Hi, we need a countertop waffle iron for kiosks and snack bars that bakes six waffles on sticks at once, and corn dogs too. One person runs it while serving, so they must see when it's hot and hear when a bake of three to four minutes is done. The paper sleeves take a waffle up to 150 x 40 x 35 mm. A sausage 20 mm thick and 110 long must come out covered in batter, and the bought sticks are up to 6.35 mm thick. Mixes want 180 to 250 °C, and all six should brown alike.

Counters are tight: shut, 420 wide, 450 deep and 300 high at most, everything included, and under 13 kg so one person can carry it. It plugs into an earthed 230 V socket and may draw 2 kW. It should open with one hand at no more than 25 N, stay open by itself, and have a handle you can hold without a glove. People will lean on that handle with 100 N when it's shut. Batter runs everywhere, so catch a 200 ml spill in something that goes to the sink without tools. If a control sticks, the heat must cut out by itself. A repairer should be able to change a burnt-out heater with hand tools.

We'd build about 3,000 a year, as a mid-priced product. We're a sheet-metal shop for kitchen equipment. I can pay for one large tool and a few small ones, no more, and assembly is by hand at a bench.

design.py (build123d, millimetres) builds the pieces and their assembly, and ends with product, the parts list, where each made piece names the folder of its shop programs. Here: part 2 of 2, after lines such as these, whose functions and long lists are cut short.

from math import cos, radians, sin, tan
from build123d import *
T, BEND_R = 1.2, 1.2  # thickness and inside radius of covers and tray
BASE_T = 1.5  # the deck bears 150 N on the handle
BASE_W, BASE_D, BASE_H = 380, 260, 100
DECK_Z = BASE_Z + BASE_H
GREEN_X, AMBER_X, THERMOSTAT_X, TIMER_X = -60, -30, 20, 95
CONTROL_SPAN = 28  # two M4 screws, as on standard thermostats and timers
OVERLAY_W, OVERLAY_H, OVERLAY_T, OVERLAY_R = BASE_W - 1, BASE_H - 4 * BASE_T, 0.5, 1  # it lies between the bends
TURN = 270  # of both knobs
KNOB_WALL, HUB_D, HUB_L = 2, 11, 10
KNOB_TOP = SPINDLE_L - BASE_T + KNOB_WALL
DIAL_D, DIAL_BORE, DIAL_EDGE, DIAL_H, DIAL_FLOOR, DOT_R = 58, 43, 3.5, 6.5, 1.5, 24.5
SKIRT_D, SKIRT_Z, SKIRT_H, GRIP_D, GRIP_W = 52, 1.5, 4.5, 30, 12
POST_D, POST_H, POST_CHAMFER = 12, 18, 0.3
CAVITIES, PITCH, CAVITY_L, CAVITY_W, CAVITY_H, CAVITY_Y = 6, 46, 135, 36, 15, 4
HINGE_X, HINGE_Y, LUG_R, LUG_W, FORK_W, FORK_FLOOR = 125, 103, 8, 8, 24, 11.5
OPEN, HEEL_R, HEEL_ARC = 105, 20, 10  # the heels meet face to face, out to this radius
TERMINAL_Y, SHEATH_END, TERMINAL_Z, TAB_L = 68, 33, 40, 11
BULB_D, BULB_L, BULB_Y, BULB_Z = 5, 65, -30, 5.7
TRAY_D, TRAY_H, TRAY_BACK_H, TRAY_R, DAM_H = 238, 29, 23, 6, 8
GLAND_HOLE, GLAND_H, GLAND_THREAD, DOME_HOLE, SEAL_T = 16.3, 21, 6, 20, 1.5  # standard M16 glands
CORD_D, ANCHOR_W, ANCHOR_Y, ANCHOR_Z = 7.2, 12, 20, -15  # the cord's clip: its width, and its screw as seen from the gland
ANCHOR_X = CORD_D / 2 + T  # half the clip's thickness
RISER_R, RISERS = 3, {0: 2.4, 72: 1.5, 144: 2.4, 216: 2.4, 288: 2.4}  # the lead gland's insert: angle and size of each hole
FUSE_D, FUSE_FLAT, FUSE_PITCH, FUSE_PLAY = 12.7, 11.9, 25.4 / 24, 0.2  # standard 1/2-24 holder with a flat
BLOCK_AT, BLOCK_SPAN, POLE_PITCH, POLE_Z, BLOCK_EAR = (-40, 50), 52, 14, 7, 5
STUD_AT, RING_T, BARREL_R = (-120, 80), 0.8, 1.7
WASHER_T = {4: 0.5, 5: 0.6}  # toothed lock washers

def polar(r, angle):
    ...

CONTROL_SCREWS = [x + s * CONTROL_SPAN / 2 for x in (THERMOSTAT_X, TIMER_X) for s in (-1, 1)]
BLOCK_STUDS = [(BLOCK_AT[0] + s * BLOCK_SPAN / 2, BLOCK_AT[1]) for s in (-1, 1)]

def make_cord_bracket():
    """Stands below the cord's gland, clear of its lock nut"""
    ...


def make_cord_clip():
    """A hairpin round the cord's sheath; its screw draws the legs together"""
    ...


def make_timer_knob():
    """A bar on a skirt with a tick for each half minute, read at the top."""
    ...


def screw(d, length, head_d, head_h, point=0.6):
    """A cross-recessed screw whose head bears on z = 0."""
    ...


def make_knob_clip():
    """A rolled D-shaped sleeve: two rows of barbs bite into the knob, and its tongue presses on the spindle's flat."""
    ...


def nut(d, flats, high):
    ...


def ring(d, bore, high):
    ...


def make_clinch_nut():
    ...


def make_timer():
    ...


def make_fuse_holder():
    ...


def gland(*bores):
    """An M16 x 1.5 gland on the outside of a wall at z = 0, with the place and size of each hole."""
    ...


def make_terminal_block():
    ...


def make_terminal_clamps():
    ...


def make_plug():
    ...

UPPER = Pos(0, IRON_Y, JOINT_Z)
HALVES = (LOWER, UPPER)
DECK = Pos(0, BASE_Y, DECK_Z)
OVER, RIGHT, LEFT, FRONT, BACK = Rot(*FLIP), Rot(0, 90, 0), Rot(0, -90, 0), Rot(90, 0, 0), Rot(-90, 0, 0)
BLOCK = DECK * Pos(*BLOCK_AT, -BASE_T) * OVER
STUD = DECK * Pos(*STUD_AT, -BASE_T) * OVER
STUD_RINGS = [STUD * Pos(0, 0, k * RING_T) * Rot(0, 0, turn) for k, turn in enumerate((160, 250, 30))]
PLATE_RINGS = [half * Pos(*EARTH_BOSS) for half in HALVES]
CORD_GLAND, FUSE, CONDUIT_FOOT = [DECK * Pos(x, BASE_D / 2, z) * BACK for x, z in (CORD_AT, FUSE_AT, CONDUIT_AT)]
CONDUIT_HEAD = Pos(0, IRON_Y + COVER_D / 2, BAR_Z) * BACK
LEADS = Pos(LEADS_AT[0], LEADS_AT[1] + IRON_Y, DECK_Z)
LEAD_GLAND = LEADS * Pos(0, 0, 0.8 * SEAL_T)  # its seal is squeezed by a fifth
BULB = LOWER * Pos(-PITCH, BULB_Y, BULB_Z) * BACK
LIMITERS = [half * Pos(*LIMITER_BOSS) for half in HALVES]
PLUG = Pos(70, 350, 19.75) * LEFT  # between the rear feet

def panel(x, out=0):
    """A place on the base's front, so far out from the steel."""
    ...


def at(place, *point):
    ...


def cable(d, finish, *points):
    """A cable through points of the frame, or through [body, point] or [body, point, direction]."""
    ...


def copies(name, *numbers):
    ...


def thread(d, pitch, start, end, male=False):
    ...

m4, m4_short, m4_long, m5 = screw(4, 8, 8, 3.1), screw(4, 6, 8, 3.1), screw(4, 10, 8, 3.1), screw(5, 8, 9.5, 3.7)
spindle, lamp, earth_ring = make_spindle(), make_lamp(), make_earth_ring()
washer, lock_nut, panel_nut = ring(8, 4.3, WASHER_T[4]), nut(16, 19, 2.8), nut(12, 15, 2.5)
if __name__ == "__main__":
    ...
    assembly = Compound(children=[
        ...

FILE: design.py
        *[panel(x, OVERLAY_T + DIAL_FLOOR) * m4 for x in CONTROL_SCREWS[:2]],  # Thermostat screw
        panel(TIMER_X, -BASE_T) * make_timer(),  # Timer-1
        panel(TIMER_X, -BASE_T) * spindle,  # Timer spindle-1
        panel(TIMER_X, SKIRT_Z) * make_timer_knob(),  # Timer knob-1
        *[panel(x, KNOB_TOP - KNOB_WALL) * make_knob_clip() for x in (THERMOSTAT_X, TIMER_X)],  # Knob clip
        *[panel(x) * m4_short for x in CONTROL_SCREWS[2:]],  # Timer screw
        panel(GREEN_X, OVERLAY_T) * lamp,  # Green lamp-1
        panel(AMBER_X, OVERLAY_T) * lamp,  # Amber lamp-1
        *[panel(x, -BASE_T) * OVER * panel_nut for x in (GREEN_X, AMBER_X)],  # Lamp nut
        FUSE * make_fuse_holder(),  # Fuse holder-1
        FUSE * Pos(0, 0, -BASE_T) * OVER * nut(FUSE_D, 17.5, 2.5),  # Holder nut-1
        BLOCK * make_terminal_block(),  # Terminal block-1
        BLOCK * make_terminal_clamps(),  # Terminal clamps-1
        *[DECK * Pos(*p) * OVER * ring(3, 0, 12) for p in BLOCK_STUDS],  # Block stud
        *[DECK * Pos(*p, -BASE_T - BLOCK_EAR) * OVER * nut(3, 5.5, 2.4) for p in BLOCK_STUDS],  # Block nut
        STUD * Pos(0, 0, -BASE_T) * ring(4, 0, 12),  # Earth stud-1
        *[place * earth_ring for place in (*STUD_RINGS, *PLATE_RINGS)],  # Earth ring
        *[place * Pos(0, 0, RING_T) * washer for place in (STUD_RINGS[-1], *PLATE_RINGS)],  # Lock washer
        STUD * Pos(0, 0, 3 * RING_T + WASHER_T[4]) * nut(4, 7, 3.2),  # Earth nut-1
        *[place * Pos(0, 0, RING_T + WASHER_T[4]) * m4 for place in PLATE_RINGS],  # Earth screw
        CORD_GLAND * gland(((0, 0), CORD_D)),  # Cord gland-1
        CORD_GLAND * Pos(0, ANCHOR_Y) * make_cord_bracket(),  # Cord bracket-1
        CORD_GLAND * Pos(-ANCHOR_X - BASE_T, ANCHOR_Y, ANCHOR_Z) * LEFT * make_clinch_nut(),  # Cord nut-1
        CORD_GLAND * Pos(0, 0, ANCHOR_Z) * make_cord_clip(),  # Cord clip-1
        CORD_GLAND * Pos(ANCHOR_X, ANCHOR_Y, ANCHOR_Z) * RIGHT * screw(4, 16, 8, 3.1),  # Cord screw-1
        LEAD_GLAND * gland(*[(polar(RISER_R, angle), d) for angle, d in RISERS.items()]),  # Lead gland-1
        LEADS * ring(21, 16, SEAL_T),  # Gland seal-1
        *[place * gland(((0, 0), 10)) for place in (CONDUIT_FOOT, CONDUIT_HEAD)],  # Conduit fitting
        *[place * Pos(0, 0, -BASE_T) * OVER * lock_nut for place in (CORD_GLAND, CONDUIT_FOOT, LEADS)],  # Lock nut
        CONDUIT_HEAD * Pos(0, 0, -T) * OVER * lock_nut,  # Lock nut-4
        PLUG * make_plug(),  # Plug-1
    ])

    # Live runs by fuse, thermostat and limiter to both heaters, which lie in parallel; the lid's has a second limiter
    # All leads to the plates, earth too, are 1.5 mm2 nickel wire in glass braid, good for 400 C
    # The leads end in push-on receptacles, and the earth leads are green and yellow
    live, neutral, switched = [[at(BLOCK, x, y, POLE_Z) for y in (-7, -22, 7, 22)] for x in (POLE_PITCH, 0, -POLE_PITCH)]
    stat_in, stat_out = [[at(panel(THERMOSTAT_X, -BASE_T), x, y, -21) for y in (-27, -38)] for x in (-10, 10)]
    green, amber = [[[at(panel(x, OVERLAY_T), u, 0, z) for z in (-37, -52)] for u in (-3, 3)] for x in (GREEN_X, AMBER_X)]
    lower, upper = [[[at(half, s * (2.5 * PITCH - x), TERMINAL_Y, TERMINAL_Z) for x in (TAB_L - 1, PITCH)] for s in (-1, 1)] for half in HALVES]
    (cut_in, cut_out), (lid_in, lid_out) = [[[at(place, s * x, 0, z) for x, z in ((5.5, 19), (16, 23))] for s in (-1, 1)] for place in LIMITERS]
    lugs = [[at(place, x, 0, z) for x, z in ((13, BARREL_R), (21, 5))] for place in (*STUD_RINGS, *PLATE_RINGS)]
    cord = [at(CORD_GLAND, 0, 0, z) for z in (-24, -31)]  # the sheath ends well past the gland
    fuse_in, fuse_out = [[at(FUSE, x, 0, z) for z in (-43, -54)] for x in (4, -4)]
    coil = [Vector(110, 150, 60 + k) + polar(35, -90 * k - 90) for k in range(13)]  # the capillary's spare length
    X, Y, Z = Vector(1, 0, 0), Vector(0, 1, 0), Vector(0, 0, 1)

    def riser(angle):  # the way up through the lead gland
        return [at(LEAD_GLAND, *polar(RISER_R, angle), z) for z in (-22, -8, GLAND_H - 2, GLAND_H + 2)]

    def in_lid(*points):
        return [["lid", p] for p in points]

    def conduit(x):  # out of the base's back, round in a wide slanting loop, and into the lid
        return [at(CONDUIT_FOOT, x, 0, -20), *[["frame", at(CONDUIT_FOOT, x, 0, z), Y] for z in (-7, GLAND_H)],
                ["frame", at(CONDUIT_FOOT, x - 35, -50, 92), (Z * 2 - X * 1.3).normalized()], *[["lid", at(CONDUIT_HEAD, x, 0, z), -Y] for z in (GLAND_H, -7)]]

    BROWN, BLUE, EARTH, BRAID, HOT_EARTH = "brown silicone", "blue silicone", "green silicone", "white glass braid", "green glass braid"
    cables = [
        cable(CORD_D, "black rubber", at(PLUG, 0, 0, 62), at(PLUG, 0, 0, 85), (-54, 322, 40), *[at(CORD_GLAND, 0, 0, z) for z in (35, GLAND_H, -24)]),  # mains cord, 1.5 m long
        cable(2.4, BROWN, *cord, (-75, 203, 86), *fuse_in[::-1]),
        cable(2.4, BROWN, *fuse_out, (-80, 196, 100), (-30, 214, 114), live[3], live[2]),
        cable(2.4, BLUE, *cord, neutral[3], neutral[2]),
        cable(2.4, EARTH, *cord, (-68, 218, 62), (-84, 228, 108), *lugs[0][::-1]),  # the slackest core
        cable(2.4, BROWN, *live[:2], (-10, 70, 52), *stat_in[::-1]),
        cable(1.5, BROWN, *live[:2], *green[0][::-1]),
        cable(1.5, BLUE, *green[1], neutral[1], neutral[0]),
        cable(1.5, BROWN, *switched[:2], (-15, 80, 95), *amber[1][::-1]),
        cable(1.5, BLUE, *amber[0], neutral[1], neutral[0]),
        cable(2.4, BRAID, *stat_out, (42, 70, 52), (55, 120, 100), (30, 165, 55), *riser(216), (0, 184, 164), *cut_in[::-1]),  # leads to the lower plate hang in a loop, for service
        cable(2.4, BRAID, *cut_out, *lower[1][::-1]),
        cable(2.4, BRAID, *cut_out, (-52, 194, 161), (0, 197, 161), *riser(144)[::-1], (10, 175, 48), (-15, 145, 60), switched[1], switched[0]),
        cable(2.4, BRAID, *lower[0], *riser(288)[::-1], (15, 168, 45), (-25, 138, 58), neutral[1], neutral[0]),
        cable(2.4, BRAID, *switched[2:], (70, 222, 80), *conduit(-2.5), *in_lid((10, 188, 242), *lid_in[::-1])),
        cable(2.4, BRAID, *in_lid(*lid_out, *upper[1][::-1])),
        cable(2.4, BRAID, *neutral[2:], (70, 228, 76), *conduit(0), *in_lid((-18, 190, 246), *upper[0][::-1])),
        cable(2.4, HOT_EARTH, *lugs[1], (-70, 190, 55), (15, 200, 50), *riser(0), (60, 199, 166), *lugs[3][::-1]),
        cable(2.4, HOT_EARTH, *lugs[2], (-130, 238, 112), (-40, 228, 112), (70, 234, 72), *conduit(2.5), *in_lid((-20, 197, 243), (-60, 199, 245), *lugs[4][::-1])),
        cable(10, "stainless steel", *conduit(0)[2:-1]),  # wound steel conduit with a glass sleeve inside, 330 long: R60 or more at any angle of the lid
        cable(1.5, "copper", *[at(panel(THERMOSTAT_X, -BASE_T), 10, y, -24) for y in (18, 28)], (70, 70, 105), (135, 100, 70), *coil, (60, 140, 85), *riser(72),
              at(BULB, 0, -28, BULB_L + 26), *[at(BULB, 0, y, BULB_L + z) for y, z in ((-8, 26), (0, 16), (0, 0))]),  # the thermostat's capillary: a tube, no lead
    ]

    STEEL = "stainless steel 430"
    THERMOSTAT = "capillary thermostat 50 to 300 C, 250 V 16 A, spindle 6 x 4.6, bulb 5 x 65 on a 1000 tube"
    TIMER = "clockwork timer 5 min with bell, spindle 6 x 4.6"  # it only rings, and has no contacts
    BLOCK_NAME = "porcelain terminal block, 3 poles, 4 mm2, 450 V, 24 A"
    control_threads = [thread(4, 0.7, (s * CONTROL_SPAN / 2, 0, 0), (s * CONTROL_SPAN / 2, 0, -6.5)) for s in (-1, 1)]
    m16 = [thread(16, 1.5, (0, 0, 0), (0, 0, -GLAND_THREAD), True)]

    def made(name, material, finish, **more):
        return {name: {"folder": name.lower().replace(" ", "_"), "material": material, "finish": finish, **more}}

    def unit(name, material, finish, grams, **more):
        return {"bought": name, "material": material, "finish": finish, "grams": grams, **more}

    def stainless(name):
        return {"bought": name, "material": "stainless steel 304", "finish": "stainless steel"}

    def serrated(d, pitch, high, grams):
        return unit(f"serrated flange nut M{d}, class 8, zinc plated, DIN 6923", "steel, class 8", "zinc steel", grams, threads=[thread(d, pitch, (0, 0, 0), (0, 0, high))])

    def toothed(bore, grams):
        return unit(f"toothed lock washer DIN 6797 A {bore}", "stainless steel", "stainless steel", grams)

    def truss(length, extra=""):
        return unit(f"truss head screw M5 x {length}, cross recess, A2{extra}", "stainless steel 304", "stainless steel", 4, threads=[thread(5, 0.8, (0, 0, 0), (0, 0, -length), True)])

    def disc_switch(kind):
        return unit(f"ceramic {kind}, 16 A, M4 stud", "steatite ceramic", "white ceramic", 10, threads=[thread(4, 0.7, (0, 0, 0), (0, 0, -6), True)])

    def neon(colour, finish):
        return unit(f"panel indicator lamp 12 mm, neon, 230 V AC, {colour}, push-on tabs", "PC", finish, 6, threads=[thread(12, 1, (0, 0, 0), (0, 0, -30), True)])

    def put(names, way, travel=40):
        return {"put": [names] if isinstance(names, str) else names, "from": list(way), "travel": travel}

    def locked(name, way, *numbers):  # screws on toothed washers
        return [put(copies(f"{name} {part}", *numbers), way, 120) for part in ("washer", "screw")]

    def closed_plate(n, back):  # from its back
        return [put(f"Heater clamp-{n}", back), *locked("Clamp", back, *range(6 * n - 5, 6 * n + 1)),
                put(f"Earth ring-{n + 3}", back), put(f"Lock washer-{n + 1}", back), put(f"Earth screw-{n}", back), put(f"Insulation-{n}", back)]

    product = {
        "name": "Commercial six-stick waffle iron",
        "yearly": 3000,
        "pieces": {
            **made("Base", STEEL, "stainless steel"),
            **made("Overlay", "PC", "#34333f plastic"),
            **made("Bottom panel", "galvanised steel DX51D", "zinc steel"),
            **made("Foot", "zinc", "chrome"),
            **made("Foot pad", "rubber NBR", "#1c2745 rubber"),
            **made("Foot rail", STEEL, "stainless steel"),
            **made("Cord bracket", STEEL, "stainless steel"),
            **made("Cord clip", STEEL, "stainless steel"),
            **made("Tray", STEEL, "stainless steel"),
            **made("Tray dam", STEEL, "stainless steel"),
            **made("Post", "stainless steel 303", "stainless steel", threads=[thread(5, 0.8, (0, 0, 0), (0, 0, POST_H))]),
            **made("Lower housing", STEEL, "stainless steel"),
            **made("Gutter", STEEL, "stainless steel"),
            **made("Lid cover", STEEL, "stainless steel"),
            **made("Baking plate", "aluminium A380", "#33363f paint"),  # a PTFE coat, not paint; back and holes stay bare
            **made("Heater clamp", STEEL, "stainless steel"),
            **made("Bulb clip", "stainless spring steel 301", "stainless steel", flexible=True),
            **made("Hinge pin", "stainless steel 303", "stainless steel"),
            **made("Handle arm", STEEL, "stainless steel"),
            **made("Handle bar", "phenolic laminate", "#1b1c24 plastic"),
            **made("Temperature dial", "PA6-GF30", "#2b2b30 plastic"),
            **made("Temperature knob", "PA6", "#2b2b30 plastic"),
            **made("Timer knob", "PA6", "#2b2b30 plastic"),
            "Heater": unit("tubular heating element 230 V 875 W, 6.5 mm, serpentine, sealed ends, angled push-on tabs", "stainless steel 321", "stainless steel", 155),
            "Insulation": unit("glass fibre felt mat 244 x 110 x 26, 550 C", "glass fibre felt", "white felt", 80),
            "Thermostat": unit(THERMOSTAT, "phenolic plastic", "white plastic", 65, threads=control_threads),
            "Thermostat spindle": unit(THERMOSTAT, "zinc steel", "zinc steel", 6),
            "Thermostat bulb": unit(THERMOSTAT, "copper", "copper", 10),
            "Limiter": disc_switch("thermal cut-out 330 C, manual reset rod"),  # cuts off both heaters; reset from under the housing
            "Lid limiter": disc_switch("temperature limiter 310 C, self-resetting"),  # holds the lid back while the bulb is cooled by batter
            "Timer": unit(TIMER, "zinc steel", "zinc steel", 85, threads=control_threads),
            "Timer spindle": unit(TIMER, "zinc steel", "zinc steel", 6),
            "Green lamp": neon("green", "#0c9a6c plastic"),
            "Amber lamp": neon("amber", "#d07c12 plastic"),
            "Fuse holder": unit("panel fuse holder 6.3 x 32, 250 V 16 A, 1/2-24 with a flat, splash-proof screw cap, with fuse T10 A", "phenolic plastic", "black plastic", 14,
                                threads=[thread(FUSE_D, FUSE_PITCH, (0, 0, 0), (0, 0, -10), True)]),
            "Holder nut": unit("hex panel nut 1/2-24, 17.5 across flats, 2.5 high", "brass", "nickel", 3, threads=[thread(FUSE_D, FUSE_PITCH, (0, 0, 0), (0, 0, 2.5))]),
            "Lamp nut": unit("hex lock nut M12x1, 15 across flats, 2.5 high", "brass", "nickel", 2, threads=[thread(12, 1, (0, 0, 0), (0, 0, 2.5))]),
            "Knob clip": unit("barbed knob spring clip for a 6 x 4.6 D shaft, 10 long, pull-off 20 N", "spring steel", "blackened steel", 0.5, flexible=True),
            "Terminal block": unit(BLOCK_NAME, "porcelain ceramic", "white ceramic", 28),
            "Terminal clamps": unit(BLOCK_NAME, "brass", "brass", 12),
            "Earth ring": unit("high-temperature ring terminal 0.75 to 1.5 mm2, M4, solid nickel, 650 C", "nickel", "nickel", 0.8),
            "Cord gland": unit("brass cable gland M16 x 1.5, cable 5 to 9 mm, IP68", "brass", "nickel", 25, threads=m16),

            "Lead gland": unit("brass multiple cable gland M16 x 1.5, slit silicone insert with holes 4 x 2.4 and 1 x 1.5, 200 C", "brass", "nickel", 25, threads=m16),  # the bulb passes the empty body; the capillary goes in by the slit
            "Gland seal": unit("flat sealing ring 16 x 21 x 1.5, silicone", "silicone", "red silicone", 0.3),
            "Conduit fitting": unit("fitting M16 x 1.5 for 10 mm flexible steel conduit", "brass", "nickel", 20, threads=m16),
            "Lock nut": unit("hex lock nut M16x1.5, 19 across flats, 2.8 high", "brass", "nickel", 3, threads=[thread(16, 1.5, (0, 0, 0), (0, 0, 2.8))]),
            "Plug": unit("earthed mains plug CEE 7/7, 16 A, on a rubber cord H05RN-F 3 x 1 mm2", "PVC", "black plastic", 50),
            "Bar screw": truss(16, ", with locking patch"), "Arm screw": truss(10), "Arm nut": serrated(5, 0.8, 5, 2.1),
            **{name: stainless("ISO7045 M4x8") for name in ("Cover screw", "Clip screw", "Earth screw", "Thermostat screw", "Bottom screw")},
            "Hinge shim": unit("shim ring 6 x 12 x 0.5, stainless, DIN 988", "stainless steel", "stainless steel", 0.3),
            "Wave washer": {**stainless("DIN137 M6"), "material": "stainless spring steel 301"},
            "Clamp screw": stainless("ISO7045 M4x10"), "Timer screw": stainless("ISO7045 M4x6"), "Cord screw": stainless("ISO7045 M4x16"), "Post screw": stainless("ISO7045 M5x8"), "Pin clip": stainless("DIN6799 4"),
            "Foot screw": {"bought": "ISO4762 M8x16"}, "Foot nut": serrated(8, 1.25, 8, 7.9),
            **{name: {"bought": size, "material": "stainless steel 420", "finish": "stainless steel"}  # harder than the sheet that they clinch
               for name, size in (("Bottom nut", "CLINCH M4"), ("Cord nut", "CLINCH M4"), ("Block stud", "STUD M3x12"), ("Earth stud", "STUD M4x12"))},
            "Block nut": {"bought": "ISO4032 M3"}, "Earth nut": {"bought": "ISO4032 M4"},
            **{name: toothed(4.3, 0.14) for name in ("Lock washer", "Cover washer", "Clamp washer")}, "Post washer": toothed(5.3, 0.26),
        },
        "bodies": {
            "frame": ["Base-1"],
            "lid": ["Baking plate-2", "Heater-2", "Heater clamp-2", "Insulation-2", "Lid cover-1", "Handle bar-1", "Earth ring-5", "Lock washer-3", "Earth screw-2", "Lid limiter-1",
                    "Conduit fitting-2", "Lock nut-4", *copies("Clamp screw", *range(7, 13)), *copies("Clamp washer", *range(7, 13)),
                    *copies("Cover screw", 5, 6, 7, 8), *copies("Cover washer", 5, 6, 7, 8),
                    *copies("Handle arm", 1, 2), *copies("Bar screw", 1, 2), *copies("Arm screw", 1, 2, 3, 4), *copies("Arm nut", 1, 2, 3, 4)],
            "tray": ["Tray-1", *copies("Tray dam", 1, 2)],
            "temperature knob": ["Thermostat spindle-1", "Knob clip-1", "Temperature knob-1"],
            "timer knob": ["Timer spindle-1", "Knob clip-2", "Timer knob-1"],
        },
        "joins": [
            ["Overlay-1", "Base-1", "glue"],  # self-adhesive
            *[[dam, "Tray-1", "weld"] for dam in copies("Tray dam", 1, 2)],  # TIG, watertight
            ["Gutter-1", "Lower housing-1", "weld"],  # spot welds along the top of its flange
            ["Cord bracket-1", "Base-1", "weld"], ["Cord nut-1", "Cord bracket-1", "press"],  # clinched before the bracket is spot welded
            *[[f"Foot pad-{n}", f"Foot-{n}", "glue"] for n in range(1, 5)],
            *[[part, "Base-1", "press"] for part in ("Block stud-1", "Block stud-2", "Earth stud-1", *copies("Bottom nut", *range(1, 7)))],  # clinched
            *[[f"Pin clip-{n}", f"Hinge pin-{n}", "snap"] for n in (1, 2)],
            ["Knob clip-1", "Temperature knob-1", "press"], ["Knob clip-1", "Thermostat spindle-1", "clamp"],  # barbs in the knob, a spring on the flat
            ["Knob clip-2", "Timer knob-1", "press"], ["Knob clip-2", "Timer spindle-1", "clamp"],
        ],
        "joints": [
            {"name": "lid", "type": "hinge", "on": "frame", "moves": "lid", "at": list(at(UPPER, 0, HINGE_Y, 0)), "axis": list(-X), "range": [0, OPEN],
             "holds_by": ["Wave washer-1", "Baking plate-2"]},  # 1 to 1.5 Nm of friction: less than the 3 Nm with which the lid shuts
            {"name": "temperature", "type": "hinge", "on": "frame", "moves": "temperature knob", "at": list(panel(THERMOSTAT_X).position),
             "axis": list(Y), "range": [0, TURN], "holds_by": ["Thermostat spindle-1", "Thermostat-1"]},
            {"name": "timer", "type": "hinge", "on": "frame", "moves": "timer knob", "at": list(panel(TIMER_X).position),
             "axis": list(Y), "range": [0, TURN], "holds_by": ["Timer spindle-1", "Timer-1"]},  # the escapement only slows its run back to zero
            {"name": "tray", "type": "slide", "on": "frame", "moves": "tray", "at": [0, 0, DECK_Z], "axis": list(-Y), "range": [0, TRAY_D], "comes_out": True},  # it only lies on the deck, guided by the posts
        ],
        "stops": [{"joint": "lid", "at": angle, "between": ["Baking plate-2", "Baking plate-1"]} for angle in (0, OPEN)]
        + [{"joint": "tray", "at": 0, "between": ["Tray dam-1", "Post-1"]}],
        "cables": cables,
        "order": [
            {"put": ["Base-1"]},
            put(["Block stud-1", "Block stud-2", "Earth stud-1"], Z),
            {"group": "cord anchor", "steps": [{"put": ["Cord bracket-1"]}, put("Cord nut-1", -X)]},
            {"put": ["@cord anchor"], "path": [list(Y * -30), list(Z * -100)]},
            *[{"put": copies("Bottom nut", *numbers), "path": [list(Z * 10), list(way * 30), list(Z * -40)]} for numbers, way in (((1, 3, 5), Y), ((2, 4, 6), -Y))],
            put("Overlay-1", -Y),
            put(["Terminal block-1", "Terminal clamps-1"], -Z, 120), put(copies("Block nut", 1, 2), -Z, 120),
            *[put(name, -Z, 120) for name in (*copies("Earth ring", 1, 2, 3), "Lock washer-1", "Earth nut-1")],
            {"put": ["Thermostat-1", "Thermostat spindle-1", "Timer-1", "Timer spindle-1"], "path": [list(Y * 55), list(Z * -100)]},
            put("Temperature dial-1", -Y), put(copies("Thermostat screw", 1, 2) + copies("Timer screw", 1, 2), -Y),
            put(["Green lamp-1", "Amber lamp-1"], -Y, 50),
            {"put": copies("Lamp nut", 1, 2), "path": [list(Y * 50), list(Z * -100)]},
            put(["Cord gland-1", "Conduit fitting-1", "Fuse holder-1"], Y, 60),
            {"put": ["Lock nut-1", "Lock nut-2", "Holder nut-1"], "path": [list(Y * -55), list(Z * -100)]},
            {"put": ["Cord clip-1"], "path": [list(Y * -30), list(Z * -100)]},
            {"put": ["Cord screw-1"], "path": [list(X * 30), list(Y * -30), list(Z * -100)]},  # tightened when the cord is in
            put("Gland seal-1", Z), put("Lead gland-1", Z), put("Lock nut-3", -Z, 120),
            {"group": "housing", "steps": [{"put": ["Lower housing-1"]}, put("Gutter-1", Y), put(copies("Post", 1, 2, 3, 4), -Z), *locked("Post", Z, 1, 2, 3, 4)]},
            {"group": "lower half", "steps": [  # built beside the base: bulb and leads first come up through gland and housing
                {"put": ["Baking plate-1"]}, *[put(f"{name}-1", -Z) for name in ("Limiter", "Heater", "Thermostat bulb", "Bulb clip", "Clip screw")],
                *closed_plate(1, -Z), put("@housing", -Z, 60), *locked("Cover", X, 1, 2), *locked("Cover", -X, 3, 4)]},
            put("@lower half", Z), *locked("Post", -Z, 5, 6, 7, 8),
            {"group": "cover", "steps": [
                {"put": ["Lid cover-1"]}, put("Handle arm-1", -X), put("Handle arm-2", X),
                put(copies("Arm screw", 1, 2), -X), put(copies("Arm screw", 3, 4), X),
                {"put": copies("Arm nut", 1, 2), "path": [list(X * 15), list(Z * -40)]}, {"put": copies("Arm nut", 3, 4), "path": [list(X * -15), list(Z * -40)]},
                put("Handle bar-1", -Y), put("Bar screw-1", -X), put("Bar screw-2", X),
                put("Conduit fitting-2", Y), {"put": ["Lock nut-4"], "path": [list(Y * -15), list(Z * -40)]}]},
            {"group": "upper half", "steps": [
                {"put": ["Baking plate-2"]}, put("Lid limiter-1", Z), put("Heater-2", Z), *closed_plate(2, Z), put("@cover", Z, 60), *locked("Cover", -X, 5, 6), *locked("Cover", X, 7, 8)]},
            put("@upper half", Z), put(copies("Hinge shim", 1, 2, 3, 4), Y), put(copies("Wave washer", 1, 2), Y),
            put("Hinge pin-1", -X, 70), put("Hinge pin-2", X, 70), put(copies("Pin clip", 1, 2), Y),
            put("Plug-1", Y),  # with its cord; all leads are joined up now
            {"group": "bottom", "steps": [
                {"put": ["Bottom panel-1"]}, *[put(copies(name, *range(1, count + 1)), way) for name, count, way in
                                                   (("Foot rail", 2, -Z), ("Foot", 4, -Z), ("Foot screw", 6, -Z), ("Foot nut", 6, Z), ("Foot pad", 4, -Z))]]},
            put("@bottom", -Z), put(copies("Bottom screw", *range(1, 7)), -Z),
            {"group": "left knob", "steps": [{"put": ["Temperature knob-1"]}, put("Knob clip-1", Y)]}, put("@left knob", -Y),
            {"group": "right knob", "steps": [{"put": ["Timer knob-1"]}, put("Knob clip-2", Y)]}, put("@right knob", -Y),
            {"group": "drip tray", "steps": [{"put": ["Tray-1"]}, put(copies("Tray dam", 1, 2), Z)]},
            put("@drip tray", -Y, TRAY_D + 30),
        ],
        "show": [
            {"move": {"temperature": 180}, "seconds": 0.8}, {"light": True, "seconds": 0.4},
            {"move": {"lid": OPEN}, "seconds": 1.5}, {"move": {"lid": 0}, "seconds": 1.2},
            {"move": {"timer": 162}, "seconds": 0.5}, {"move": {"timer": 0}, "seconds": 1, "steady": True},
            {"move": {"lid": OPEN}, "seconds": 1.2}, {"move": {"tray": 100}, "seconds": 0.7},
        ],
        "spec": {"volts": 230, "watts": 1750, "hot": {"Heater-1": 450, "Heater-2": 450}, "size": [BASE_W, None, 260]},
    }
